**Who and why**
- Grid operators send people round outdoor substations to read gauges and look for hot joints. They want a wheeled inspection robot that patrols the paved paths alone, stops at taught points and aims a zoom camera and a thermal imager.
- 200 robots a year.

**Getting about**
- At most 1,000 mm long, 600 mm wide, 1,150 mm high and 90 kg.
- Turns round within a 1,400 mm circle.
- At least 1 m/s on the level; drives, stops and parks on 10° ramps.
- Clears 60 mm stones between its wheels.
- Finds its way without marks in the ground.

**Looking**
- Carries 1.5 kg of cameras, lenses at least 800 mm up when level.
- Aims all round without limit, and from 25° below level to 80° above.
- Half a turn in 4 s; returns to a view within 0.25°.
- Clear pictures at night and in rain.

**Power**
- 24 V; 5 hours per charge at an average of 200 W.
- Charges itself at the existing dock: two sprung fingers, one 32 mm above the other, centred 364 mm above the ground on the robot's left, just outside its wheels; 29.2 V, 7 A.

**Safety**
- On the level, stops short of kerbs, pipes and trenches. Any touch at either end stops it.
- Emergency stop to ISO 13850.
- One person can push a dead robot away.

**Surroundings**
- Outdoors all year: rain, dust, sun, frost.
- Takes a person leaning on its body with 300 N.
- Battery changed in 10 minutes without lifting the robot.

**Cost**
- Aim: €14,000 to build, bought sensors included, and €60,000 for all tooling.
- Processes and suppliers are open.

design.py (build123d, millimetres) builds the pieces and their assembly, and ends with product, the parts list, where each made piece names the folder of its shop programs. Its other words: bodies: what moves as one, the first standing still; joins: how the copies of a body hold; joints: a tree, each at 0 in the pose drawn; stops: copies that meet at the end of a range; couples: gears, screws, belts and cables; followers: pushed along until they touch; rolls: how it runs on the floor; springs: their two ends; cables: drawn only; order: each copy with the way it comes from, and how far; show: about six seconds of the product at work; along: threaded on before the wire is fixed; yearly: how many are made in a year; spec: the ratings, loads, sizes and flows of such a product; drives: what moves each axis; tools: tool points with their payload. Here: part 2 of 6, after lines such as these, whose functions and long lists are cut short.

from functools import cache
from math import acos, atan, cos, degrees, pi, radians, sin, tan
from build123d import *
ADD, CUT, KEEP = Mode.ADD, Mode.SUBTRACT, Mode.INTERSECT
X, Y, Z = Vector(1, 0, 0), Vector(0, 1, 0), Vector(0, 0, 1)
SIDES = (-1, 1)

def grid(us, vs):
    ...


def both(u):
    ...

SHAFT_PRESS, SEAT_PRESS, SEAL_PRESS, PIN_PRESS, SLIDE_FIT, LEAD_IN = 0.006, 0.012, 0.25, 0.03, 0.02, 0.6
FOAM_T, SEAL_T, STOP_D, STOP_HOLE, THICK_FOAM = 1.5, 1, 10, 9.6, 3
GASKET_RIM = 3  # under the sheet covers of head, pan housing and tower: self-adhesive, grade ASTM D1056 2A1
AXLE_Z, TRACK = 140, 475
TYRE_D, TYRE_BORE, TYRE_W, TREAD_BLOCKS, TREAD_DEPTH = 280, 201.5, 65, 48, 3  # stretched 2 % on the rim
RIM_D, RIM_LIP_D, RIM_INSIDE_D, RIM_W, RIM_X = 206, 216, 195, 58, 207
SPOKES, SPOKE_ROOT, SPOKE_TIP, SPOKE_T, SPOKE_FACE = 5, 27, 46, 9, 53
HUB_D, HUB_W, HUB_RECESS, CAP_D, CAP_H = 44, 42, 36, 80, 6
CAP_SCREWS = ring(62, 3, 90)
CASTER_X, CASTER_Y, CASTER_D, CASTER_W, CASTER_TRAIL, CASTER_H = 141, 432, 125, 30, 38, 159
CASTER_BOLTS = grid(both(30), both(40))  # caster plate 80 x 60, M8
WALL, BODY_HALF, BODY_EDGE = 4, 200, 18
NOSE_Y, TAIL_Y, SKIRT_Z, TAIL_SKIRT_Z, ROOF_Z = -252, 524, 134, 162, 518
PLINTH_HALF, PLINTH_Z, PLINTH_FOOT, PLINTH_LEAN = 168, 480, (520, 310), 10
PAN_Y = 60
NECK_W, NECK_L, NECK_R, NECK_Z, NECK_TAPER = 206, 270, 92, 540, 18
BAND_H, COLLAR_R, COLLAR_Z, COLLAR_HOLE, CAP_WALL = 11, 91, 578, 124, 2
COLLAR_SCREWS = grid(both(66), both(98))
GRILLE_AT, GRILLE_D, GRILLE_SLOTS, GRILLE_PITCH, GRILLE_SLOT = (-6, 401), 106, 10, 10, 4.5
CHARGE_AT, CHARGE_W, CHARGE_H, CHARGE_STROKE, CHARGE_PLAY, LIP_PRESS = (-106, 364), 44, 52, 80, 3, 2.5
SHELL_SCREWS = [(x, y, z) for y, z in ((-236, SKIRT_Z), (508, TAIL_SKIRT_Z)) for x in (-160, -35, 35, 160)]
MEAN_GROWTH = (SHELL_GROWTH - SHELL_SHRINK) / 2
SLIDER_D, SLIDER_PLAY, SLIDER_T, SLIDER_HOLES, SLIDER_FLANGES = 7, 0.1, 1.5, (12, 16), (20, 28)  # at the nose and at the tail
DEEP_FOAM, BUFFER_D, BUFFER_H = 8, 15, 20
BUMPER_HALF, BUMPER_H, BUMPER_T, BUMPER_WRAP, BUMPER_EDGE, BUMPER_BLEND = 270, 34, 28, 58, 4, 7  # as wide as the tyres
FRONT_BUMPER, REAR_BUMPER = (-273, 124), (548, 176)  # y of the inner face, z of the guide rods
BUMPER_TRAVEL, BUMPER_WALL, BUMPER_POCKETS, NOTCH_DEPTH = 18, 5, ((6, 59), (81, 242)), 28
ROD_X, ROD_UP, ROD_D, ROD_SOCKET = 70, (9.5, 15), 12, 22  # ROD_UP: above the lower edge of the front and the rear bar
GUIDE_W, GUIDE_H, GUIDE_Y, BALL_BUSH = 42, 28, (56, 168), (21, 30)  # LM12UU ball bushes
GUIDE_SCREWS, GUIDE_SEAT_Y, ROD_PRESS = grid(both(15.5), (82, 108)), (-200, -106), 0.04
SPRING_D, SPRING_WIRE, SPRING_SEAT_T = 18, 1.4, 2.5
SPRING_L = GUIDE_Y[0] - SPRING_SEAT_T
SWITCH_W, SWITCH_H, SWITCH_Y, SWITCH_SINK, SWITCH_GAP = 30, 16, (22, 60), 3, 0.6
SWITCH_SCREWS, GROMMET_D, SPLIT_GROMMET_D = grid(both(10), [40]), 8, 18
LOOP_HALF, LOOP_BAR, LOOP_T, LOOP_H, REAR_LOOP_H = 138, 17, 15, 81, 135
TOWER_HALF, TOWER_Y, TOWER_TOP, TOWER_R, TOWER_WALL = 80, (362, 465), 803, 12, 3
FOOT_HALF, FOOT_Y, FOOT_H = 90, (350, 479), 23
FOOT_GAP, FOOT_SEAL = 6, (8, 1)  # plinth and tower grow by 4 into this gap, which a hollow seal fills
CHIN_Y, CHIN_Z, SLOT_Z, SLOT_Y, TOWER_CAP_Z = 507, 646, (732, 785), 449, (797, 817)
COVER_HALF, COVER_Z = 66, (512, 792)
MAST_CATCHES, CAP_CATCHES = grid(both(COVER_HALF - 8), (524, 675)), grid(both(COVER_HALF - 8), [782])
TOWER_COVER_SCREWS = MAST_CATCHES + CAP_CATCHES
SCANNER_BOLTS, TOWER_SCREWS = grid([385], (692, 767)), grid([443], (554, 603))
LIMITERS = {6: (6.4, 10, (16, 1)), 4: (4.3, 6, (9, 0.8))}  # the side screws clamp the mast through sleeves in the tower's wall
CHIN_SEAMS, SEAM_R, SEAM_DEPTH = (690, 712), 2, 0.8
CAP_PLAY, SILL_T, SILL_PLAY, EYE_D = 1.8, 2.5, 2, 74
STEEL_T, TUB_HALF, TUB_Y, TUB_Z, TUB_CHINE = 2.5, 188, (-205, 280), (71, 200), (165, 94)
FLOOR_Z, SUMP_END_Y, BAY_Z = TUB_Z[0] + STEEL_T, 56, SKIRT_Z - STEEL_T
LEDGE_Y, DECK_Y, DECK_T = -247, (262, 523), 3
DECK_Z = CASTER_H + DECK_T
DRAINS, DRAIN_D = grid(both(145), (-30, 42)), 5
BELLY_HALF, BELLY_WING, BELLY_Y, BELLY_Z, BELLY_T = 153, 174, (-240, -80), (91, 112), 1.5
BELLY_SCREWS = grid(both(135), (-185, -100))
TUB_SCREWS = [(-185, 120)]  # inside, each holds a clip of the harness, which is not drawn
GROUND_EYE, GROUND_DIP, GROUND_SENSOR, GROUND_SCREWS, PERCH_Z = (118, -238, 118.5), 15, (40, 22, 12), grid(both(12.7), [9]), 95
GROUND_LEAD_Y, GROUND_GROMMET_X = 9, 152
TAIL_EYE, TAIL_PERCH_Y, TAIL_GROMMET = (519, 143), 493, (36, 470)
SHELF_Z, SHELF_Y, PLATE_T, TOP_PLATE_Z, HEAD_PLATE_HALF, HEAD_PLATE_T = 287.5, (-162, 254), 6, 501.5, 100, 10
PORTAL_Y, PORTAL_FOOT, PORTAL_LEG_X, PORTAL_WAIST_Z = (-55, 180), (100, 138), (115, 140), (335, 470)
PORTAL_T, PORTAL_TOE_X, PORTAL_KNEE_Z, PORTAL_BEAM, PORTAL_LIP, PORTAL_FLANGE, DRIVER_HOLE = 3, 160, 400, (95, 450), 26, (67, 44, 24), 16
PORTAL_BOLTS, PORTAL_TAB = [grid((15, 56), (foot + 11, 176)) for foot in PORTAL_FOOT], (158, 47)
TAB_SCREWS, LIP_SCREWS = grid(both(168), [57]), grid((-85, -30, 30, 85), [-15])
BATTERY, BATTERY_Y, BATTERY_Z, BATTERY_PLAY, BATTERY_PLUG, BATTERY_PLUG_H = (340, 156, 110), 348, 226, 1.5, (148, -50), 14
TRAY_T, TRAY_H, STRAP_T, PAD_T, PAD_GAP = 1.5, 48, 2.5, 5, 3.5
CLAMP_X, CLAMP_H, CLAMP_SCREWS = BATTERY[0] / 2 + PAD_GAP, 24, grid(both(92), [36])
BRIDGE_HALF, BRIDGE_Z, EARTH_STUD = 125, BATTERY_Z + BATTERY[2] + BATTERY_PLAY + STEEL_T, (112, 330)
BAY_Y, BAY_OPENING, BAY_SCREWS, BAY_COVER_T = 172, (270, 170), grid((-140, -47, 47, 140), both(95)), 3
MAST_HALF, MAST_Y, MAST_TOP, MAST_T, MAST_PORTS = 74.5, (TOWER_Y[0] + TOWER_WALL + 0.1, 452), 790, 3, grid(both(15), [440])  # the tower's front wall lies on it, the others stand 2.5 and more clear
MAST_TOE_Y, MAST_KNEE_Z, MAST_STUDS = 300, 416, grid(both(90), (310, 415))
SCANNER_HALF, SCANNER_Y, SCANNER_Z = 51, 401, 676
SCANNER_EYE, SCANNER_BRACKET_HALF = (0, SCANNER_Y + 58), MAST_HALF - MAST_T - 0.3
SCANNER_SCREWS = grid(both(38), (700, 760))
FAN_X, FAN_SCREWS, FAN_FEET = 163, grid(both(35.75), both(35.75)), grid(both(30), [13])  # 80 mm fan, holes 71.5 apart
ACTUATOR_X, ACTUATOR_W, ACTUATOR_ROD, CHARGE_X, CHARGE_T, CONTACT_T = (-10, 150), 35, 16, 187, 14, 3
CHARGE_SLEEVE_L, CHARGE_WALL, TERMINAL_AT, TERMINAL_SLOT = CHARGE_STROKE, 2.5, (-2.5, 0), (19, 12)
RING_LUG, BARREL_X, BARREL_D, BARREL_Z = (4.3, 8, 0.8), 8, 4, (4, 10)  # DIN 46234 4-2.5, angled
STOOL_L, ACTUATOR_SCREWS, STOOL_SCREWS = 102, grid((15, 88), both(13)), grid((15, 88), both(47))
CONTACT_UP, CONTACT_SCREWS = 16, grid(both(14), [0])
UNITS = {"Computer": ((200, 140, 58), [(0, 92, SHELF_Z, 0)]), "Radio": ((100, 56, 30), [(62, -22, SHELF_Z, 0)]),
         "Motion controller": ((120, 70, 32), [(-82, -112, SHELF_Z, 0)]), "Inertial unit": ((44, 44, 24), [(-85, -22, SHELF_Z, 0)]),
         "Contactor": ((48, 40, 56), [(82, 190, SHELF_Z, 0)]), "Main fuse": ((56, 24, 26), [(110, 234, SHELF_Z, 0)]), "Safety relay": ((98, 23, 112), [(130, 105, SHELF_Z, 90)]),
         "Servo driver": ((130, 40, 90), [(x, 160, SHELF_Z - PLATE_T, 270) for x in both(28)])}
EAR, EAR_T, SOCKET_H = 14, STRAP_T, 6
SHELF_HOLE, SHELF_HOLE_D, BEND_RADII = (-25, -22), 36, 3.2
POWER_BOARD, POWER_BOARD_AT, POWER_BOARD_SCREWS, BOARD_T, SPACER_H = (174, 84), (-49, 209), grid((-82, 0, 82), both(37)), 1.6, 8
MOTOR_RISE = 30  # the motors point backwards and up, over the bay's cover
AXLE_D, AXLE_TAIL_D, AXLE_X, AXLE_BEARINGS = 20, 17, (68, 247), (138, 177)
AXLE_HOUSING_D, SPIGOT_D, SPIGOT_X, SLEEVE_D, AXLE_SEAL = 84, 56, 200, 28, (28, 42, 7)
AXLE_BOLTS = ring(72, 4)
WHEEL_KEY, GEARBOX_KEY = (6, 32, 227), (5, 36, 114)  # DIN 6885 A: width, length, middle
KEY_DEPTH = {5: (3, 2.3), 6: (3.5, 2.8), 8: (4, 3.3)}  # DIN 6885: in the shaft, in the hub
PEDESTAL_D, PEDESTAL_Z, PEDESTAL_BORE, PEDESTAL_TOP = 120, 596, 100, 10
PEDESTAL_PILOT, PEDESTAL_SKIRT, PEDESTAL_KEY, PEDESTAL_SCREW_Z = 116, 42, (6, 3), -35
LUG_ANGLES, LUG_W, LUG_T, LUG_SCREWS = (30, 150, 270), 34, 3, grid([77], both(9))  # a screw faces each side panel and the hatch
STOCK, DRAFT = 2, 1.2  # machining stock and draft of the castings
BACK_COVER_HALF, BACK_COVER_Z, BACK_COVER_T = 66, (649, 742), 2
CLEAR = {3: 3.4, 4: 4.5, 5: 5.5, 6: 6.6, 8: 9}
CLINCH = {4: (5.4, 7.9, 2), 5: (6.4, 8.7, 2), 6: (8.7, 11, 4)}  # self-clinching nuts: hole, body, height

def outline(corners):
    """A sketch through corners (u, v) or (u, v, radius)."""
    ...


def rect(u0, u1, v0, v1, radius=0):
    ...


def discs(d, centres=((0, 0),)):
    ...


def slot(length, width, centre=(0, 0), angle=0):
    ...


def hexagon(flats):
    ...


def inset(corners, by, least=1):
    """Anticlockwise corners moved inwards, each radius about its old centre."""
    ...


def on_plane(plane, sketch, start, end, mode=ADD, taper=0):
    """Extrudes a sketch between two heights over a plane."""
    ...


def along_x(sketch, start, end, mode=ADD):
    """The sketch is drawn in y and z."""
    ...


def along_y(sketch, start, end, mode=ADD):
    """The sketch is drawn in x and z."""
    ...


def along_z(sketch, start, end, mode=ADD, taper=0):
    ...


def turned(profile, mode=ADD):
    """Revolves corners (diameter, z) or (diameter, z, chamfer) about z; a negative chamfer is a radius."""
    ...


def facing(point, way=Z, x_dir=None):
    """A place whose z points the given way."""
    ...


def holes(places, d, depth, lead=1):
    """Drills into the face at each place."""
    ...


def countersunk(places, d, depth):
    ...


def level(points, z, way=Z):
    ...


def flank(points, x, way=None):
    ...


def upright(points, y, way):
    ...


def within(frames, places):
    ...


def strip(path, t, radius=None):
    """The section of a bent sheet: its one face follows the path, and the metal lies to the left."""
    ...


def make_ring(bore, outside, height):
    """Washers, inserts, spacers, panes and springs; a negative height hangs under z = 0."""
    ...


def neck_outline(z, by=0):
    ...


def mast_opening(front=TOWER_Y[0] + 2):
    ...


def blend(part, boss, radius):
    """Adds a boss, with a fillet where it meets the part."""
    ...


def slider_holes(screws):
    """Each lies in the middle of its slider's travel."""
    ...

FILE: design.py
@cache
def collar_form(by):
    """The collar's outside, or the tool that it is formed over."""
    foot = NECK_Z + BAND_H
    half = NECK_W / 2 - NECK_R, NECK_L / 2 - NECK_R
    with BuildPart() as form:
        along_z(rect(*both(half[0] + COLLAR_R - by), *both(half[1] + COLLAR_R - by), COLLAR_R - by), foot - 5, COLLAR_Z + 5, taper=12)
        split(bisect_by=Plane.XY.offset(COLLAR_Z - by), keep=Keep.BOTTOM)
        fillet(form.faces().sort_by(Axis.Z)[-1].edges(), 16 - by)
    return form.part


def make_collar_ring():
    """It is screwed to the shell's neck, closes the joint, and carries the collar on its spigot."""
    top = NECK_Z + BAND_H
    with BuildPart() as tongue:
        along_z(neck_outline(NECK_Z - 18, -2.5), NECK_Z - 18, NECK_Z + 2, taper=NECK_TAPER)
        along_z(neck_outline(NECK_Z - 19, -0.5), NECK_Z - 19, NECK_Z + 3, CUT, NECK_TAPER)
        along_y(outline([(-26, NECK_Z + 1), (-15, NECK_Z - 1, 8), (-5, NECK_Z - 17, 5), (5, NECK_Z - 17, 5), (15, NECK_Z - 1, 8), (26, NECK_Z + 1)]), -NECK_L, 0, KEEP)
    with BuildPart() as band:
        along_z(neck_outline(NECK_Z, -2.8), NECK_Z, top, taper=NECK_TAPER)
        along_z(neck_outline(top, CAP_WALL - 1.35), top, top + 7, taper=12)
        add(tongue.part)
        along_z(neck_outline(NECK_Z, 9), NECK_Z, top + 7, CUT)
        along_z(discs(14, COLLAR_SCREWS), NECK_Z, top)
        holes(level(COLLAR_SCREWS, NECK_Z, -Z), 5, 8)
    return band.part


def make_collar():
    with BuildPart() as collar:
        add(collar_form(0))
        add(collar_form(CAP_WALL), mode=CUT)
        split(bisect_by=Plane.XY.offset(NECK_Z + BAND_H + 0.1))
        holes(level([(0, 0)], COLLAR_Z), COLLAR_HOLE, CAP_WALL + 1)
    return collar.part


# ---------------------------------------------------------------- scanner tower

def tower_plan(by=0):
    return rect(*both(TOWER_HALF - by), TOWER_Y[0] + by, CHIN_Y - by, TOWER_R - by)


def tower_window():
    return rect(*both(COVER_HALF - 16), COVER_Z[0] + 16, COVER_Z[1] - 16, 6)


def scanner_slot(by=0):
    return slot(120 + 2 * by, SLOT_Z[1] - SLOT_Z[0] + 2 * by, (SLOT_Y + 60, sum(SLOT_Z) / 2))


def chin_seam(by):
    """A shallow round groove that runs round the chin, or the bead that it raises inside."""
    out = SEAM_R - SEAM_DEPTH
    half, start, back = TOWER_HALF + out, TOWER_Y[1] - by, CHIN_Y + out
    with BuildLine() as path:
        FilletPolyline((-half, start), (-half, back), (half, back), (half, start), radius=TOWER_R + out)
    with BuildPart() as seam:
        sweep(Pos(-half, start) * (Plane.XZ * Rot(0, 0, 90) * discs(2 * (SEAM_R + by))), path.wire())
        fillet(seam.faces().filter_by(GeomType.PLANE).edges(), SEAM_R + by - 0.5)
    return seam.part


@cache
def tower_form(by):
    """The outside of the tower as moulded, or the room inside it."""
    (front, back), low, top = TOWER_Y, PLINTH_Z + FOOT_GAP + 5, TOWER_TOP + TOWER_WALL + 1
    with BuildPart() as shaft:
        along_x(outline(inset([(front, low), (back, low), (back, CHIN_Z, 4), (CHIN_Y, CHIN_Z, 38), (CHIN_Y, top), (front, top)], by)), *both(TOWER_HALF - by))
        fillet([e for e in shaft.edges() if abs(e.center().X) > 1 and low + 10 < e.center().Z < top - 10], TOWER_R - by)
    with BuildPart() as form:
        along_z(rect(*both(FOOT_HALF - by), FOOT_Y[0] + by, FOOT_Y[1] - by, 14 - by), PLINTH_Z + FOOT_GAP + by, PLINTH_Z + FOOT_H - by)
        fillet(form.faces().sort_by(Axis.Z)[-1].edges(), 6 - by)
        fillet(form.faces().sort_by(Axis.Z)[0].edges(), 1.5)
        blend(form, shaft.part, 3 + by)
        for z in CHIN_SEAMS:
            add(Pos(0, 0, z) * chin_seam(by), mode=CUT)
    return form.part


def tower_holes():
    """The side screws locate the tower. The holes above them are wide, and lie in the middle of the travel that its growth asks for."""
    eased = lambda points: [(u, round(z - (z - TOWER_SCREWS[0][1]) * MEAN_GROWTH, 1)) for u, z in points]
    return [([place for x in both(TOWER_HALF) for place in flank(eased(SCANNER_BOLTS), x)], LIMITERS[6][1] + 3),
            ([place for x in both(TOWER_HALF) for place in flank(TOWER_SCREWS, x)], LIMITERS[4][1] + 1), (upright(eased(TOWER_COVER_SCREWS), TOWER_Y[0], -Y), CLEAR[4] + 2.5)]


def make_tower():
    with BuildPart() as tower:
        add(tower_form(0))
        add(tower_form(TOWER_WALL), mode=CUT)
        split(bisect_by=Plane.XY.offset(TOWER_TOP), keep=Keep.BOTTOM)
        along_z(mast_opening(), PLINTH_Z, PLINTH_Z + FOOT_GAP + 5, CUT)
        along_y(tower_window(), TOWER_Y[0], TOWER_Y[0] + TOWER_WALL + 1, CUT)
        along_x(scanner_slot(), *both(FOOT_HALF), CUT)
        for places, d in tower_holes():
            holes(places, d, TOWER_WALL + 1)
    return tower.part


def make_tower_gasket():
    """A hollow D-profile, stuck round the underside of the tower's foot; it is 8 high when free, and drawn as it sits"""
    (size, wall), height = FOOT_SEAL, FOOT_GAP + 0.3
    half, front, back = FOOT_HALF - 1.5 - size / 2, FOOT_Y[0] + 1.5 + size / 2, FOOT_Y[1] - 4 - size / 2
    corners = [(-size / 2, 0), (-size / 2, -height, 3), (size / 2, -height, 3), (size / 2, 0)]
    with BuildPart() as gasket:
        for by, mode in ((0, ADD), (wall, CUT)):
            sweep(Pos(half, (front + back) / 2) * (Plane.XZ * outline(inset(corners, by))), rect(*both(half), front, back, 9).wire(), mode=mode)
    return gasket.part


@cache
def cap_form(by):
    """The cap's outside, or the tool that it is formed over."""
    with BuildPart() as form:
        along_z(tower_plan(by - CAP_WALL - CAP_PLAY), TOWER_CAP_Z[0] - 5, TOWER_CAP_Z[1] - by, taper=3)
        fillet(form.faces().sort_by(Axis.Z)[-1].edges(), 7 - by)
    return form.part


def make_tower_cap():
    with BuildPart() as cap:
        add(cap_form(0))
        add(cap_form(CAP_WALL), mode=CUT)
        split(bisect_by=Plane.XY.offset(TOWER_CAP_Z[0]))
    return cap.part


def make_cap_tongue():
    """Bonded under the cap; the cover's top screws catch it"""
    front, top = MAST_Y[0] + MAST_T, TOWER_CAP_Z[1] - CAP_WALL - 0.1
    with BuildPart() as tongue:
        along_x(strip([(front + 25, top), (front, top), (front, COVER_Z[1] - 20)], BACK_COVER_T), *both(COVER_HALF))
        along_y(discs(CLINCH[4][0], CAP_CATCHES), front, front + BACK_COVER_T, CUT)
    return tongue.part


def slot_lining(by):
    """A wall round the scanner's slot, which ends so far inside the tower's faces."""
    with BuildPart() as lining:
        along_x(scanner_slot(SILL_T) - scanner_slot(), *both(TOWER_HALF))
        along_z(tower_plan(by), SCANNER_Z, TOWER_TOP, KEEP)
    return lining.part


def make_scanner_sill():
    """Floor, back and roof of the slot in one, with a bay round the scanner's hood: it shuts the tower against rain."""
    low, high = SLOT_Z
    with BuildPart() as sill:
        add(slot_lining(TOWER_WALL + SILL_PLAY))
        along_z(discs(EYE_D + 1 + 2 * SILL_T, [SCANNER_EYE]), low - SILL_T, high + SILL_T)
        along_z(discs(EYE_D + 1, [SCANNER_EYE]), low - SILL_T, high, CUT)
        along_x(scanner_slot(), *both(TOWER_HALF), CUT)
    return sill.part


def make_sill_seal():
    with BuildPart() as bead:
        add(slot_lining(TOWER_WALL))
        along_z(tower_plan(TOWER_WALL + SILL_PLAY), SCANNER_Z, TOWER_TOP, CUT)
    return bead.part


def gasket_opening(half, ends, screws):
    """Leaves a narrow rim, which a sheet cover can squeeze between its screws, and a lobe round each stop."""
    lobe = STOP_D / 2 + GASKET_RIM
    with BuildSketch() as opening:
        add(rect(*both(half - GASKET_RIM), ends[0] + GASKET_RIM, ends[1] - GASKET_RIM))
        for u, v in screws:
            low, high = (end if abs(end - v) < 2 * lobe else v + side * lobe for end, side in zip(ends, SIDES))
            add(rect(u - lobe, u + lobe, low, high), mode=CUT)
        fillet(opening.vertices(), 4)
    return opening.sketch


def tower_plate(t, hole):
    with BuildPart() as plate:
        along_y(rect(*both(COVER_HALF), *COVER_Z, 6), 0, t)
        along_y(discs(hole, TOWER_COVER_SCREWS), 0, t, CUT)
    return plate.part


def make_tower_cover():
    return tower_plate(BACK_COVER_T, CLEAR[4])


def make_tower_cover_gasket():
    with BuildPart() as gasket:
        add(tower_plate(FOAM_T, STOP_HOLE))
        along_y(gasket_opening(COVER_HALF, COVER_Z, TOWER_COVER_SCREWS), 0, FOAM_T, CUT)
    return gasket.part


# ---------------------------------------------------------------- bumpers: y = 0 is the bar's inner face, z = 0 the guide rods

BUMPER_PARTING = LOOP_T - BUMPER_T
RODS = grid(both(ROD_X), [0])


@cache
def bumper_casting(height, rod_up):
    """Bar and loop in one, parted at the loop's back; the bar is hollow from behind."""
    half, inner, front, low, high = BODY_HALF + 28, BODY_HALF + 4, -BUMPER_T, -rod_up, BUMPER_H - rod_up
    slope = (BUMPER_WRAP - BUMPER_PARTING) * tan(radians(DRAFT))
    side = [(half, front, LOOP_T - 1), (half, BUMPER_PARTING), (half - slope, BUMPER_WRAP, 6), (inner + slope, BUMPER_WRAP, 6), (inner, 0, 16)]
    with BuildPart() as bar:
        for end in (front, BUMPER_WRAP):
            on_plane(Plane.XZ, rect(*both(half + 10), low, high), -BUMPER_PARTING, -end, taper=DRAFT)
        along_z(outline(side + [(-c[0], *c[1:]) for c in side[::-1]]), low, high, KEEP)
        fillet([e for e in bar.edges() if e.bounding_box().size.Z < 5 and not (abs(e.center().Y - BUMPER_PARTING) < 0.01 and e.length > half)], BUMPER_EDGE)
    with BuildPart() as wide:  # the rounded ends, moved apart to the full width
        add(Pos(BUMPER_HALF - half) * bar.part)
        split(bisect_by=Plane.YZ)
        mirror(about=Plane.YZ)
    hoop = [(LOOP_HALF + 2 * BUMPER_BLEND, high - 16, 5), (LOOP_HALF + 2 * BUMPER_BLEND, high - 1, 5), (LOOP_HALF, high - 1, BUMPER_BLEND), (LOOP_HALF, high + height, LOOP_BAR + BUMPER_BLEND)]
    with BuildPart() as loop:
        window = rect(*both(LOOP_HALF - LOOP_BAR), high - 1, high + height - LOOP_BAR, BUMPER_BLEND)
        on_plane(Plane.XZ, outline(hoop + [(-c[0], *c[1:]) for c in hoop[::-1]]) - window, -BUMPER_PARTING, BUMPER_T, taper=DRAFT)
        fillet(loop.faces().sort_by(Axis.Y)[0].edges(), BUMPER_EDGE)
    with BuildPart() as hollows:
        for way, (start, end) in grid(SIDES, BUMPER_POCKETS):
            on_plane(Plane.XZ, rect(way * start, way * end, low + BUMPER_WALL, high - BUMPER_WALL, 6), -6, -BUMPER_PARTING - 0.5, taper=2 * DRAFT)
        fillet(hollows.edges().group_by(Axis.Y)[0], 3)
    with BuildPart() as casting:
        add([wide.part, loop.part])
        add(hollows.part, mode=CUT)
    return casting.part


def bumper_bar(height, rod_up):
    with BuildPart() as bar:
        add(bumper_casting(height, rod_up))
        with Locations(*upright(RODS, 0, Y)):
            CounterSinkHole((ROD_D - ROD_PRESS) / 2, ROD_D / 2 + LEAD_IN, ROD_SOCKET, 90)
    return bar.part


def make_front_bumper():
    return bumper_bar(LOOP_H, ROD_UP[0])


def make_rear_bumper():
    return bumper_bar(REAR_LOOP_H, ROD_UP[1])


def make_bumper_guide():
    """Its two ball bushes slide into an H7 seat with retaining compound, and lie 82 apart, so that a push on the loop's top cannot jam the rod"""
    with BuildPart() as guide:
        along_z(rect(*both(GUIDE_W / 2), *GUIDE_Y), *both(GUIDE_H / 2))
        along_y(discs(BALL_BUSH[0]), *GUIDE_Y, CUT)
        chamfer(guide.edges().filter_by(GeomType.CIRCLE), LEAD_IN)
        holes(level(GUIDE_SCREWS, GUIDE_H / 2), CLEAR[5], GUIDE_H)
    return guide.part


def make_guide_seat():  # carries the front guides
    half, top = ROD_X + GUIDE_W / 2 + 9, FRONT_BUMPER[1] - GUIDE_H / 2
    with BuildPart() as seat:
        along_y(strip([(half, FLOOR_Z), (half, top), (-half, top), (-half, FLOOR_Z)], STEEL_T), *GUIDE_SEAT_Y)
        along_z(rect(*both(ROD_X - GUIDE_W / 2 - 6), GUIDE_SEAT_Y[0] + 22, GUIDE_SEAT_Y[1] - 22, 10), FLOOR_Z, top, CUT)
        holes(guide_screws(0, -GUIDE_H / 2), CLINCH[5][0], STEEL_T)
    return seat.part


def make_guide_rod():
    with BuildPart() as rod:
        turned([(0, -ROD_SOCKET), (ROD_D, -ROD_SOCKET, 0.5), (ROD_D, GUIDE_Y[1], 0.5), (0, GUIDE_Y[1])])
        holes(level([(0, 0)], GUIDE_Y[1]), 6, 15)
    return rod.part


def make_bumper_spring():
    return make_ring(SPRING_D - 2 * SPRING_WIRE, SPRING_D, SPRING_L)


def make_bumper_switch():
    with BuildPart() as switch:
        along_z(rect(*both(SWITCH_W / 2), *SWITCH_Y, 2), *both(SWITCH_H / 2))
        along_y(discs(6.1), SWITCH_Y[0], SWITCH_Y[0] + 4, CUT)
        along_y(discs(8.1), SWITCH_Y[0] + 4, SWITCH_Y[0] + 16 + BUMPER_TRAVEL, CUT)
        holes(level(SWITCH_SCREWS, SWITCH_H / 2), CLEAR[4], SWITCH_H)
        holes(level(SWITCH_SCREWS, SWITCH_H / 2), 8, SWITCH_SINK)
    return switch.part


def make_switch_plunger():
    with BuildPart() as plunger:
        along_y(discs(6), SWITCH_GAP, SWITCH_Y[0] + 4)
        along_y(discs(8), SWITCH_Y[0] + 4, SWITCH_Y[0] + 16)
    return plunger.part


# ---------------------------------------------------------------- wheels: z points outwards from the hub's inner face

def make_tyre():
    half, root = TYRE_W / 2, TYRE_D - 2 * TREAD_DEPTH
    grooves = [corner for z in (-15, 0, 15) for corner in ((TYRE_D, z - 1.5), (root, z - 1.5), (root, z + 1.5), (TYRE_D, z + 1.5))]
    with BuildPart() as sipe:
        edge = TYRE_D / 2 - TREAD_DEPTH + 0.5
        along_y(outline([(edge - 16, -half - 1), (edge + 9, -half - 1), (edge + 9, half + 1), (edge - 16, half + 1), (edge, half - 10), (edge, 10 - half)]), -2, 2)
    with BuildPart() as tyre:
        low, high = RIM_X - TRACK / 2, RIM_X + RIM_W - 4 - TRACK / 2
        turned([(TYRE_BORE, low), (RIM_LIP_D + 2, low), (RIM_LIP_D + 16, -half), (TYRE_D, -half, -13), *grooves, (TYRE_D, half, -13),
                (RIM_LIP_D + 16, half, -6), (RIM_LIP_D + 2, high), (TYRE_BORE, high)])
        with PolarLocations(0, TREAD_BLOCKS):
            add(sipe.part, mode=CUT)
    return tyre.part


def keyed_bore(d, key):
    with BuildSketch() as bore:
        Circle(d / 2)
        add(rect(0, d / 2 + KEY_DEPTH[key][1], *both(key / 2)))
    return bore.sketch


@cache
def rim_casting():
    """Parted behind the spokes, with stock on the barrel, the lip and the hub's faces."""
    back, inside, outside = SPOKE_FACE - SPOKE_T, RIM_INSIDE_D, RIM_D + 2 * STOCK
    with BuildPart() as spoke:
        along_z(outline([(30, -SPOKE_ROOT / 2), (100, -SPOKE_TIP / 2), (100, SPOKE_TIP / 2), (30, SPOKE_ROOT / 2)]), back, SPOKE_FACE - 1, taper=8)
        fillet(spoke.faces().sort_by(Axis.Z)[-1].edges().sort_by(SortBy.LENGTH)[-2:], 3)
    with BuildPart() as rim:
        turned([(inside + 3, -STOCK), (outside, -STOCK), (outside + 2, back - 12), (RIM_LIP_D + 4, back), (RIM_LIP_D + 3, RIM_W + STOCK), (inside + 1, RIM_W + STOCK), (inside, back)])
        turned([(0, -STOCK), (HUB_D - 2, -STOCK), (HUB_D + 1, back - 5, -4), (CAP_D - 1, back - 5, -2), (CAP_D, back), (CAP_D - 1, SPOKE_FACE + STOCK), (0, SPOKE_FACE + STOCK)])
        with PolarLocations(0, SPOKES, 90):
            add(spoke.part)
    return rim.part


def make_rim():
    with BuildPart() as rim:
        add(rim_casting())
        turned([(AXLE_D + SLIDE_FIT, 0, 0.5), (RIM_D, 0, 1), (RIM_D, RIM_W - 4), (RIM_LIP_D, RIM_W - 4), (RIM_LIP_D, RIM_W, 1), (CAP_D + 10, RIM_W), (CAP_D + 10, SPOKE_FACE),
                (HUB_RECESS, SPOKE_FACE), (HUB_RECESS, HUB_W), (AXLE_D + SLIDE_FIT, HUB_W)], KEEP)
        along_z(keyed_bore(AXLE_D, WHEEL_KEY[0]), 0, HUB_W, CUT)
        holes(level(CAP_SCREWS, SPOKE_FACE), 4, 15)
    return rim.part


def make_hub_cap():
    with BuildPart() as cap:
        turned([(0, 0), (CAP_D, 0), (CAP_D, CAP_H, -3), (0, CAP_H)])
        countersunk(level(CAP_SCREWS, CAP_H), 4, CAP_H)
    return cap.part


def make_caster_plate():
    with BuildPart() as plate:
        along_z(rect(*both(40), *both(50), 8), CASTER_H - 4, CASTER_H)
        turned([(0, CASTER_H - 22), (40, CASTER_H - 22), (40, CASTER_H - 18), (24, CASTER_H - 18), (24, CASTER_H - 12), (70, CASTER_H - 12, -3), (70, CASTER_H - 4), (0, CASTER_H - 4)])
        holes(level(CASTER_BOLTS, CASTER_H), CLEAR[8], 4)
    return plate.part


def make_caster_fork():
    top, axle = CASTER_H - 12.05, (CASTER_TRAIL, CASTER_D / 2)
    with BuildPart() as fork:
        along_x(outline([(-34, top - 2), (axle[0] - 8, axle[1] - 13, 10), (axle[0] + 12, axle[1] - 13, 10), (axle[0] + 12, top - 2, 6)]), *both(22))
        along_x(rect(-60, 60, 0, top - 5.9), *both(19), CUT)
        turned([(24.1, top - 5.9), (76, top - 5.9), (76, top, -4), (24.1, top)])
        along_z(discs(24.1), top - 7, top, CUT)
        along_z(discs(41), top - 11, top - 5.9, CUT)
        along_x(discs(12, [axle]), *both(22))
        for side in SIDES:
            along_x(Pos(axle) * hexagon(16), side * 22, side * 28)
    return fork.part


def make_caster_wheel():
    with BuildPart() as wheel:
        half = [(12.1, 18.9), (30, 18.9), (36, 7), (84, 7), (90, 14), (96, 14)]
        turned(half + [(d, -z) for d, z in half[::-1]])
    return wheel.part


def make_caster_tyre():
    with BuildPart() as tyre:
        turned([(96, -CASTER_W / 2), (CASTER_D, -CASTER_W / 2, -8), (CASTER_D, CASTER_W / 2, -8), (96, CASTER_W / 2)])
    return tyre.part


# ---------------------------------------------------------------- chassis

TUB_SECTION = [(-TUB_HALF, TUB_Z[1]), (-TUB_HALF, TUB_CHINE[1]), (-TUB_CHINE[0], TUB_Z[0]), (TUB_CHINE[0], TUB_Z[0]), (TUB_HALF, TUB_CHINE[1]), (TUB_HALF, TUB_Z[1])]
BUMPERS = [Pos(0, *FRONT_BUMPER), Pos(0, *REAR_BUMPER) * Rot(0, 0, 180)]
SWITCHES = [Pos(0, FRONT_BUMPER[0], BAY_Z - SWITCH_H / 2) * Rot(0, 180, 0), Pos(0, REAR_BUMPER[0], DECK_Z + SWITCH_H / 2) * Rot(0, 0, 180)]  # the front one hangs, the rear one stands
GUIDES = [Pos(x, 0, 0) for x in both(ROD_X)]
CASTERS = [Pos(x, CASTER_Y, 0) for x in both(CASTER_X)]
FANS = [facing((side * FAN_X, *GRILLE_AT), X * side, Y * side) for side in SIDES]
GROUND_EYES = [Pos(x, *GROUND_EYE[1:]) * Rot(GROUND_DIP, 0, 0) for x in both(GROUND_EYE[0])] + [Pos(x, *TAIL_EYE) * Rot(0, 0, 180) * Rot(GROUND_DIP, 0, 0) for x in both(GROUND_EYE[0])]
TAIL_GROMMETS = [Pos(x, TAIL_GROMMET[1], DECK_Z) for x in both(TAIL_GROMMET[0])]
GROUND_LEADS = [eye * Pos(side * GROUND_SENSOR[0] / 2, GROUND_LEAD_Y) for eye, side in zip(GROUND_EYES, SIDES * 2)]
GROMMETS = upright([(0, BAY_Z - SWITCH_H + 3), *grid(both(GROUND_GROMMET_X), [GROUND_LEADS[0].position.Z])], TUB_Y[0], Y)
PORTALS = [Pos(0, PORTAL_Y[0]) * Rot(0, 0, 180), Pos(0, PORTAL_Y[1])]
WALL_X, PORTAL_TOP = TUB_HALF - STEEL_T, TOP_PLATE_Z - HEAD_PLATE_T
FAN_DROP = SHELF_Z - GRILLE_AT[1]


def unit_places(name):
    """The servo drivers hang under the equipment plate, clear of any water."""
    return [Pos(x, y, z) * Rot(0, 0, turn) * Rot(0, 180 * (z < SHELF_Z), 0) for x, y, z, turn in UNITS[name][1]]


def ear_screws(size, z=EAR_T):
    return level(grid(both(size[0] / 2 + EAR / 2), [0]), z)


def driver_screws(z):
    return within(unit_places("Servo driver"), ear_screws(UNITS["Servo driver"][0], z))


def guide_screws(k, z):
    return within([BUMPERS[k]], within(GUIDES, level(GUIDE_SCREWS, z)))


def switch_screws(k, z):
    return within([SWITCHES[k]], level(SWITCH_SCREWS, z))


def portal_bolts():
    return [frame * place for frame, bolts in zip(PORTALS, PORTAL_BOLTS) for x in both(TUB_HALF) for place in flank(bolts, x)]


def make_chassis_tub():
    with BuildPart() as tub:
        along_y(strip(TUB_SECTION, STEEL_T), *TUB_Y)
        along_x(rect(SUMP_END_Y, TAIL_Y, 0, BAY_Z, 4), *both(TUB_HALF), CUT)
        along_x(discs(SPIGOT_D + 0.4, [(0, AXLE_Z)]), *both(TUB_HALF), CUT)
        along_x(Pos(0, AXLE_Z) * Rot(0, 0, MOTOR_RISE) * discs(CLEAR[6], AXLE_BOLTS), *both(TUB_HALF), CUT)
        holes(portal_bolts(), CLEAR[6], STEEL_T)
        holes(level(BELLY_SCREWS, FLOOR_Z), CLINCH[4][0], STEEL_T)
        along_x(discs(CLINCH[4][0], TUB_SCREWS), *both(TUB_HALF), CUT)
        holes(level(DRAINS, FLOOR_Z), DRAIN_D, STEEL_T)
    return tub.part


def make_front_wall():
    """Closes the tub; its ledge carries the shell's nose on its sliders, and the bumper's switch."""
    with BuildPart() as wall:
        along_x(strip([(TUB_Y[0], TUB_Z[0]), (TUB_Y[0], SKIRT_Z), (LEDGE_Y, SKIRT_Z)], STEEL_T), *both(TUB_HALF))
        along_y(outline(TUB_SECTION), LEDGE_Y, 0, KEEP)
        fillet(wall.edges().filter_by(Axis.Z).group_by(Axis.Y)[0], 12)
        for x in both(ROD_X):
            along_y(Pos(x) * rect(*both(GUIDE_W / 2 + 0.5), FRONT_BUMPER[1] - GUIDE_H / 2 - 0.5, SKIRT_Z), LEDGE_Y, TUB_Y[0], CUT)
        holes(slider_holes(SHELL_SCREWS[:4]), SLIDER_HOLES[0], STEEL_T)
        holes(GROMMETS, GROMMET_D, STEEL_T)
        holes(switch_screws(0, -SWITCH_H / 2), CLINCH[4][0], STEEL_T)
    return wall.part


def make_sensor_perch():
    """Welded to the front wall, it aims a ground sensor"""
    width, _, height = GROUND_SENSOR
    eye, wall = Pos(0, *GROUND_EYE[1:]) * Rot(GROUND_DIP, 0, 0), TUB_Y[0] - STEEL_T
    tip = (eye * Pos(0, 2, -height / 2)).position
    with BuildPart() as perch:
        along_x(strip([(wall, PERCH_Z), (wall, tip.Z + (wall - tip.Y) * tan(radians(GROUND_DIP))), (tip.Y, tip.Z)], STEEL_T), *both(width / 2))
        holes(within([eye], level(GROUND_SCREWS, -height / 2)), CLEAR[3], STEEL_T)
    return perch.part


def make_tail_perch():
    """Welded under the deck, it aims a ground sensor backwards"""
    width, _, height = GROUND_SENSOR
    eye = Pos(0, *TAIL_EYE) * Rot(0, 0, 180) * Rot(GROUND_DIP, 0, 0)
    tip = (eye * Pos(0, 2, -height / 2)).position
    with BuildPart() as perch:
        along_x(strip([(tip.Y, tip.Z), (TAIL_PERCH_Y, tip.Z + (tip.Y - TAIL_PERCH_Y) * tan(radians(GROUND_DIP))), (TAIL_PERCH_Y, CASTER_H)], STEEL_T), *both(width / 2))
        holes(within([eye], level(GROUND_SCREWS, -height / 2)), CLEAR[3], STEEL_T)
    return perch.part


def make_ground_sensor():
    """It looks along -y through a lens for the sender and one for the receiver"""
    width, depth, height = GROUND_SENSOR
    with BuildPart() as sensor:
        along_z(rect(*both(width / 2), 0, depth, 2), *both(height / 2))
        along_y(discs(8, grid(both(7), [0])), 0, 0.5, CUT)
        holes(level(GROUND_SCREWS, -height / 2, -Z), 3, 7)
    return sensor.part


def make_grommet(bore, hole, sheet):
    with BuildPart() as grommet:
        turned([(bore, 2), (hole + 4, 2, -1), (hole + 4, 0), (hole, 0), (hole, -sheet), (hole + 2, -sheet), (hole + 2, -sheet - 2, -1), (bore, -sheet - 2)])
    return grommet.part


def bay_opening():
    return rect(*both(BAY_OPENING[0] / 2), *both(BAY_OPENING[1] / 2), 5)


def make_bay_floor():
    """Closes the tub behind the gearboxes, and steps up twice to the deck"""
    end = TUB_Y[1] + STEEL_T
    with BuildPart() as floor:
        along_x(strip([(SUMP_END_Y, FLOOR_Z), (SUMP_END_Y, BAY_Z), (end, BAY_Z), (end, CASTER_H)], STEEL_T), *both(TUB_HALF))
        along_y(outline(inset([(*corner, 6) for corner in TUB_SECTION], STEEL_T)), 0, TAIL_Y, KEEP)
        along_z(Pos(0, BAY_Y) * (bay_opening() + discs(CLINCH[5][0], BAY_SCREWS)), BAY_Z, SKIRT_Z, CUT)
    return floor.part

def make_caster_deck():
    half, top = TUB_HALF - STEEL_T, DECK_Z
    with BuildPart() as deck:
        along_y(strip([(-half, TUB_Z[1]), (-half, CASTER_H), (half, CASTER_H), (half, TUB_Z[1])], DECK_T), DECK_Y[0], CASTER_Y + 20)
        along_z(rect(*both(half - 12), CASTER_Y, DECK_Y[1] - 20), CASTER_H, top)
        along_z(rect(*both(half), CASTER_Y + 26, DECK_Y[1], 8), CASTER_H, top)
        holes(within(CASTERS, level(CASTER_BOLTS, top)), CLEAR[8], DECK_T, 0)
        holes(slider_holes(SHELL_SCREWS[4:]), SLIDER_HOLES[1], DECK_T)
        holes(guide_screws(1, -GUIDE_H / 2), CLINCH[5][0], DECK_T)
        holes(switch_screws(1, -SWITCH_H / 2), CLINCH[4][0], DECK_T)
        holes(TAIL_GROMMETS, SPLIT_GROMMET_D, DECK_T)
    return deck.part


def make_belly_pan():
    front, floor, knuckle = BELLY_Y[0], TUB_Z[0] - BELLY_T, BELLY_HALF + 4
    with BuildPart() as pan:
        along_x(strip([(front, BELLY_Z[1]), (front, BELLY_Z[0]), (TUB_Y[0] - 6, floor), (BELLY_Y[1], floor)], BELLY_T), *both(BELLY_HALF))
        wing = front + BELLY_WING - knuckle
        along_z(strip([(-BELLY_WING, wing), (-knuckle, front), (knuckle, front), (BELLY_WING, wing)], BELLY_T), BELLY_Z[0] + 4, BELLY_Z[1])
        holes(level(BELLY_SCREWS, TUB_Z[0]), CLEAR[4], BELLY_T)
    return pan.part


def bay_plate(t, hole):
    with BuildPart() as plate:
        along_z(rect(*both(165), *both(104), 8), 0, t)
        along_z(discs(hole, BAY_SCREWS), 0, t, CUT)
    return plate.part


def make_bay_cover():
    """With it off, a wheel motor or a servo driver comes out downwards"""
    with BuildPart() as cover:
        add(bay_plate(BAY_COVER_T, CLEAR[5] + 0.5))
        holes(level(grid([0], both(BAY_OPENING[1] / 2 - 6)), BAY_COVER_T), DRAIN_D, BAY_COVER_T)
    return cover.part


def make_bay_gasket():
    with BuildPart() as gasket:
        add(bay_plate(FOAM_T, STOP_HOLE))
        along_z(bay_opening(), 0, FOAM_T, CUT)
    return gasket.part


TRAY_HALF = BATTERY[1] / 2 + BATTERY_PLAY + TRAY_T
BRIDGE_Y = [BATTERY_Y + y for y in both(TRAY_HALF + STEEL_T)]


def bridge_windows():
    """For the rear bumper's guides, and for air round the battery."""
    return rect(*both(ROD_X + GUIDE_W / 2 + 3), 0, BATTERY_Z - 12, 10) + rect(*both(BRIDGE_HALF - 45), BATTERY_Z + TRAY_H - 20, BRIDGE_Z - 24, 12)


def make_mast_bridge():
    """It stands on the deck, holds the battery's tray between its own leg and a welded one, and carries the mast"""
    front, back = BRIDGE_Y
    with BuildPart() as bridge:
        along_x(strip([(back, DECK_Z), (back, BRIDGE_Z), (front, BRIDGE_Z)], STEEL_T), *both(BRIDGE_HALF))
        along_y(bridge_windows(), front, back, CUT)
        for d, studs in ((6, MAST_STUDS), (5, [EARTH_STUD])):
            holes(level(studs, BRIDGE_Z), d, STEEL_T)
    return bridge.part


def make_bridge_leg():
    with BuildPart() as leg:
        along_y(rect(*both(BRIDGE_HALF), DECK_Z, BRIDGE_Z - STEEL_T), BRIDGE_Y[0], BRIDGE_Y[0] + STEEL_T)
        along_y(bridge_windows(), *BRIDGE_Y, CUT)
    return leg.part


def make_battery_tray():
    """The battery slides in against its far wall; the clamp is screwed to its two ears"""
    half, end, floor, ear = TRAY_HALF, -BATTERY[0] / 2 - TRAY_T, -TRAY_T, CLAMP_SCREWS[1][0] + 8
    with BuildPart() as tray:
        along_x(strip([(-half, TRAY_H), (-half, floor), (half, floor), (half, TRAY_H)], TRAY_T), end + 8, CLAMP_X - 8)
        along_y(strip([(end, CLAMP_H), (end, floor), (0, floor)], TRAY_T), *both(half - 8))
        lug = along_z(strip([(CLAMP_X - 10, half - TRAY_T), (CLAMP_X, half - TRAY_T), (CLAMP_X, ear)], TRAY_T), TRAY_H - CLAMP_H, TRAY_H)
        mirror(lug, Plane.XZ)
        holes(flank(CLAMP_SCREWS, CLAMP_X), CLINCH[5][0], TRAY_T)
    return tray.part


def make_battery_clamp():
    with BuildPart() as clamp:
        along_x(rect(*both(CLAMP_SCREWS[1][0] + 8), TRAY_H - CLAMP_H, TRAY_H, 4), CLAMP_X, CLAMP_X + STRAP_T)
        holes(flank(CLAMP_SCREWS, CLAMP_X + STRAP_T), CLEAR[5], STRAP_T)
    return clamp.part


def make_battery_pad():  # squeezed by 30 % between the clamp and the battery
    return make_block(30, CLAMP_H - 4, PAD_T)


def make_battery():
    length, width, height = BATTERY
    with BuildPart() as battery:
        along_x(rect(*both(width / 2), 0, height, 6), *both(length / 2))
        fillet(battery.faces().filter_by(Axis.X).edges(), 3)
        along_z(Pos(BATTERY_PLUG) * rect(*both(10), *both(18), 3), height, height + BATTERY_PLUG_H)
        along_z(strip([(length / 2, -55), (length / 2 + 22, -55), (length / 2 + 22, 55), (length / 2, 55)], 3, 8), height - 42, height - 22)
    return battery.part


def portal(k):
    """y points away from the pan axis. Its side flanges are bolted to the tub in shear, its lip carries the head plate, and the equipment plate hangs under its two tabs.
    The head sways 0.4 for each g and rings at 25 Hz, between the tread's beats at 0.2 and 1.1 m/s"""
    foot, leg, (beam_x, beam_z), (wide, waist, narrow), (tab_x, tab_y) = PORTAL_FOOT[k], PORTAL_LEG_X[k], PORTAL_BEAM, PORTAL_FLANGE, PORTAL_TAB
    shoulder, root, tab_top = PORTAL_TOP - 4 * PORTAL_T, SHELF_Z - 2 * PORTAL_T, SHELF_Z + PORTAL_T
    window = [(PORTAL_TOE_X, foot), (leg, root - PLATE_T, 30), (leg, PORTAL_KNEE_Z, 30), (beam_x, beam_z, 12)]
    with BuildPart() as frame:
        along_z(strip([(-WALL_X, wide), (-WALL_X, 0), (WALL_X, 0), (WALL_X, wide)], PORTAL_T), foot, shoulder)
        along_x(outline([(waist, root), (wide, root), (wide, shoulder), (narrow, shoulder), (narrow, PORTAL_WAIST_Z[k], 20), (waist, tab_top, 20)]), *both(WALL_X), CUT)
        along_y(outline(window + [(-c[0], *c[1:]) for c in window[::-1]]), 0, PORTAL_T, CUT)
        along_x(strip([(PORTAL_T, shoulder), (PORTAL_T, PORTAL_TOP), (-PORTAL_LIP, PORTAL_TOP)], PORTAL_T), *both(PORTAL_TOE_X))
        tab = along_y(strip([(WALL_X, root), (WALL_X, tab_top), (tab_x, tab_top)], PORTAL_T), tab_y, wide)
        mirror(tab, Plane.YZ)
        along_x(discs(CLINCH[6][0], PORTAL_BOLTS[k]), *both(WALL_X), CUT)
        holes(level(TAB_SCREWS, tab_top) + level(LIP_SCREWS, PORTAL_TOP), CLINCH[6][0], PORTAL_T)
    return frame.part


def make_front_portal():
    """A driver reaches the pedestal's front screw through its beam"""
    with BuildPart() as frame:
        add(portal(0))
        along_y(discs(DRIVER_HOLE, [(0, TOP_PLATE_Z + PEDESTAL_SCREW_Z)]), 0, PORTAL_T, CUT)
    return frame.part


def make_rear_portal():
    return portal(1)


def shelf_screws(z):
    units = [place for name, (size, spots) in UNITS.items() if spots[0][2] == SHELF_Z for place in within(unit_places(name), ear_screws(size, z))]
    return units + within(FANS, upright(FAN_FEET, FAN_DROP + z, Y))


def make_equipment_plate():
    """The portals' legs come down through its four slots"""
    (front, back), narrow, wide = SHELF_Y, WALL_X - PORTAL_T - 5, WALL_X - 1
    (first, second), (deep, shallow) = PORTAL_Y, (x - 4 for x in PORTAL_LEG_X)
    half = [(narrow, front, 12), (narrow, first - 8, 2), (deep, first - 8, 4.5), (deep, first + 2, 4.5), (wide, first + 2, 2),
            (wide, second - 2, 2), (shallow, second - 2, 4.5), (shallow, second + 8, 4.5), (narrow, second + 8, 2), (narrow, back, 6)]
    with BuildPart() as plate:
        along_z(outline(half + [(-x, y, radius) for x, y, radius in half[::-1]]), SHELF_Z - PLATE_T, SHELF_Z)
        holes(within(PORTALS, level(TAB_SCREWS, SHELF_Z)), CLEAR[6], PLATE_T)
        holes(within([Pos(0, CHARGE_AT[0])], level(STOOL_SCREWS, SHELF_Z)), CLEAR[4], PLATE_T)
        holes(level([SHELF_HOLE], SHELF_Z), SHELF_HOLE_D, PLATE_T)
        holes(shelf_screws(0) + driver_screws(0), 4, PLATE_T)
        holes(within([Pos(POWER_BOARD_AT)], level(POWER_BOARD_SCREWS, SHELF_Z)), 3, PLATE_T)
    return plate.part


def make_head_plate():
    width, depth = PEDESTAL_KEY
    with BuildSketch() as seat:
        Circle(PEDESTAL_PILOT / 2 + 0.15)
        add(rect(*both(width / 2 - 0.05), PEDESTAL_PILOT / 2 - depth + 0.5, PEDESTAL_D), mode=CUT)
    with BuildPart() as plate:
        along_z(rect(*both(HEAD_PLATE_HALF), *PORTAL_Y, 10), -HEAD_PLATE_T, 0)
        along_z(Pos(0, PAN_Y) * seat.sketch, -HEAD_PLATE_T, 0, CUT)
        holes(within(PORTALS, level(LIP_SCREWS, 0)), CLEAR[6], HEAD_PLATE_T)
        holes(within([Pos(0, PAN_Y)], within(LUGS, level(LUG_SCREWS, 0))), 5, HEAD_PLATE_T)
    return plate.part


def make_roof_buffer():
    """It hangs under the roof, and lands on the rear portal when someone leans there"""
    with BuildPart() as buffer:
        turned([(0, 6), (4, 6), (4, 0), (BUFFER_D, 0), (BUFFER_D, BUFFER_H, -2), (0, BUFFER_H)])
    return buffer.part


def make_scanner_mast():
    """Under the front wall its sides run forwards as gussets, so that the toes bear near both legs of the bridge"""
    (front, back), foot, ankle = MAST_Y, BRIDGE_Z, BRIDGE_Z + 12
    with BuildPart() as mast:
        along_z(strip([(-MAST_HALF, back), (-MAST_HALF, front), (MAST_HALF, front), (MAST_HALF, back)], MAST_T, 5), MAST_KNEE_Z, MAST_TOP)
        gusset = along_x(outline([(MAST_TOE_Y, ankle), (back, ankle), (back, MAST_KNEE_Z), (front, MAST_KNEE_Z)]), MAST_HALF - MAST_T, MAST_HALF)
        toe = along_y(strip([(MAST_HALF - MAST_T, ankle), (MAST_HALF - MAST_T, foot), (100, foot)], MAST_T), MAST_TOE_Y, BATTERY_Y + TRAY_HALF)
        mirror([gusset, toe], Plane.YZ)
        along_x(slot(26, 8, (front, MAST_KNEE_Z)), *both(MAST_HALF), CUT)
        along_x(rect(SLOT_Y - 6, back + 10, CHIN_Z, MAST_TOP + 10, 4), *both(MAST_HALF), CUT)
        along_y(rect(*both(42), COVER_Z[0] + 30, SCANNER_Z - 10, 16), front, front + MAST_T, CUT)
        along_x(discs(CLEAR[6], SCANNER_BOLTS), *both(MAST_HALF), CUT)
        along_x(discs(CLINCH[4][0], TOWER_SCREWS), *both(MAST_HALF), CUT)
        for d, centres in ((CLINCH[4][0], MAST_CATCHES), (CLEAR[4] + 0.5, CAP_CATCHES), (SPLIT_GROMMET_D, MAST_PORTS)):
            along_y(discs(d, centres), front, front + MAST_T, CUT)
        holes(level(MAST_STUDS, foot + MAST_T), CLEAR[6], MAST_T)
    return mast.part


def make_scanner_bracket():
    half, front = SCANNER_BRACKET_HALF, MAST_Y[0] + 10.5
    with BuildPart() as bracket:
        along_z(strip([(half, front), (half, SCANNER_Y), (-half, SCANNER_Y), (-half, front)], STEEL_T), SCANNER_Z, TOWER_TOP + 8)
        along_x(discs(CLINCH[6][0], SCANNER_BOLTS), *both(half), CUT)
        holes(upright(SCANNER_SCREWS, SCANNER_Y, Y), CLEAR[5], STEEL_T)
    return bracket.part


def make_scanner():
    half, back = SCANNER_HALF, SCANNER_Y + 100
    with BuildPart() as scanner:
        along_z(outline([(-half, SCANNER_Y, 4), (half, SCANNER_Y, 4), (half, back, 20), (-half, back, 20)]), SCANNER_Z, SLOT_Z[0] - SILL_T)
        along_z(rect(*both(half), SCANNER_Y, SCANNER_Y + 17, 4), SCANNER_Z, SLOT_Z[1])
        along_z(discs(14, grid(both(15), [SCANNER_Y + 22])), SCANNER_Z - 14, SCANNER_Z)
        holes(upright(SCANNER_SCREWS, SCANNER_Y, -Y), 5, 9)
    return scanner.part


def make_scanner_hood():
    with BuildPart() as hood:
        turned([(0, SLOT_Z[0] - SILL_T), (62, SLOT_Z[0] - SILL_T), (EYE_D, SLOT_Z[1] - 2, -4), (0, SLOT_Z[1] - 2)])
    return hood.part


def make_fan_bracket():
    with BuildPart() as bracket:
        along_x(strip([(FAN_DROP, 22), (FAN_DROP, -STRAP_T), (44, -STRAP_T)], STRAP_T), *both(44))
        holes([Pos()], 76, STRAP_T, 0)
        holes(level(FAN_SCREWS, 0), CLINCH[4][0], STRAP_T)
        holes(upright(FAN_FEET, FAN_DROP + STRAP_T, Y), CLEAR[4], STRAP_T)
    return bracket.part


def make_fan():
    with BuildPart() as fan:
        along_z(rect(*both(40), *both(40), 4), 0, 25)
        along_z(discs(76), 0, 25, CUT)
        along_z(discs(32), 2, 23)
        with Locations((0, 0, 12.5)), PolarLocations(26.5, 7):
            Box(24, 16, 1.2, rotation=(40, 0, 0))
        along_z(discs(CLEAR[4], FAN_SCREWS), 0, 25, CUT)
    return fan.part


def make_unit(size, sockets, fins=0, ear=EAR_T):
    length, width, height = size
    with BuildPart() as unit:
        along_z(rect(*both(length / 2), *both(width / 2), 3), 0, height)
        along_z(rect(*both(length / 2 + EAR), *both(min(width / 2 - 3, 20)), 3), 0, ear)
        for k in range(fins):
            for y in both(14 + k * (width / 2 - 16) / fins):
                along_x(rect(y - 2, y + 2, height - 12, height), *both(length), CUT)
        for x in socket_xs(length, sockets):
            along_z(Pos(x) * rect(*both(min(7, length / sockets / 2 - 1)), -5, 5, 1.5), height, height + SOCKET_H)
        holes(ear_screws(size), CLEAR[4], EAR_T)
    return unit.part


def socket_xs(length, count):
    return [length * ((k + 0.5) / count - 0.5) for k in range(count)]


def bare_board(size, screws):
    with BuildPart() as board:
        along_z(rect(*both(size[0] / 2), *both(size[1] / 2)), 0, BOARD_T)
        along_z(discs(3.2, screws), 0, BOARD_T, CUT)
    return board.part


def make_power_board():
    return bare_board(POWER_BOARD, POWER_BOARD_SCREWS)


# ---------------------------------------------------------------- charging slide

STOOL_H = CHARGE_AT[1] - ACTUATOR_W / 2 - SHELF_Z


def make_actuator_stool():
    top = STOOL_H - STRAP_T
    with BuildPart() as stool:
        along_x(strip([(-54, 0), (-37, 0), (-24, top), (24, top), (37, 0), (54, 0)], STRAP_T), 0, STOOL_L)
        along_z(discs(CLEAR[4], ACTUATOR_SCREWS) + discs(CLINCH[4][0], STOOL_SCREWS), 0, STOOL_H, CUT)
    return stool.part


def make_charge_actuator():
    with BuildPart() as case:
        along_x(rect(*both(ACTUATOR_W / 2), *both(ACTUATOR_W / 2), 4), *ACTUATOR_X)
        along_x(rect(*both(ACTUATOR_ROD / 2 + 0.05), *both(ACTUATOR_ROD / 2 + 0.05)), 25, ACTUATOR_X[1], CUT)
        holes(level(ACTUATOR_SCREWS, -ACTUATOR_W / 2, -Z), 4, 8)
    return case.part


def make_charge_rod():
    with BuildPart() as rod:
        along_x(rect(*both(ACTUATOR_ROD / 2), *both(ACTUATOR_ROD / 2)), 25, CHARGE_X + 2)
        holes(flank([(0, 0)], CHARGE_X + 2), 5, 12)
    return rod.part


def make_contact_block():
    """z points out of the robot's side. Its sleeve slides over the actuator, and fills the window's lip all through the stroke."""
    terminals, end = grid([0], both(CONTACT_UP)), CHARGE_T - 2 * CHARGE_WALL
    with BuildPart() as block:
        along_z(rect(*both(CHARGE_W / 2), *both(CHARGE_H / 2), 6), -CHARGE_SLEEVE_L, CHARGE_T)
        chamfer(block.faces().sort_by(Axis.Z)[0].edges(), 1)
        along_z(rect(*both(CHARGE_W / 2 - CHARGE_WALL), *both(CHARGE_H / 2 - CHARGE_WALL), 6 - CHARGE_WALL), -CHARGE_SLEEVE_L, end, CUT)
        along_z(rect(*both(ACTUATOR_ROD / 2 + 3), *both(ACTUATOR_ROD / 2)), -2, end)
        along_z(rect(*both(ACTUATOR_ROD / 2 + 0.15), *both(ACTUATOR_ROD / 2)), -2, 2, CUT)
        countersunk(level([(0, 0)], CHARGE_T), 5, CHARGE_T)
        along_z(discs(CLEAR[3], [(x, y) for x, _ in CONTACT_SCREWS for _, y in terminals]) + [slot(*TERMINAL_SLOT, middle) for middle in terminals], end, CHARGE_T, CUT)
    return block.part


def make_charge_contact():
    """The dock's sprung fingers bear on it. The middle screw clamps the lead's lug straight onto its back."""
    with BuildPart() as plate:
        along_z(rect(*both(19), *both(8), 3), 0, CONTACT_T)
        countersunk(level(CONTACT_SCREWS, CONTACT_T), 3, CONTACT_T)
        countersunk(level([TERMINAL_AT], CONTACT_T), 4, CONTACT_T)
    return plate.part


def make_ring_lug():
    """Its crimp barrel stands beside the nut, and passes through the block's slot"""
    bore, outside, t = RING_LUG
    heel = BARREL_X + BARREL_D / 2 - 0.1
    with BuildPart() as lug:
        along_z(discs(outside), 0, t)
        along_y(strip([(0, 0), (heel, 0), (heel, BARREL_Z[0] + 1)], t), *both(1.6))
        along_z(discs(BARREL_D, [(BARREL_X, 0)]), *BARREL_Z)
        along_z(discs(BARREL_D - 2 * t, [(BARREL_X, 0)]), *BARREL_Z, CUT)
        along_z(discs(bore), 0, t, CUT)
    return lug.part


# ---------------------------------------------------------------- bought fittings: the panel's face is z = 0

def make_antenna_socket():
    with BuildPart() as socket:
        turned([(0, -14), (12, -14), (12, 0), (20, 0), (20, 5), (18, 5), (18, 24), (10, 24), (10, 32), (0, 32)])
    return socket.part
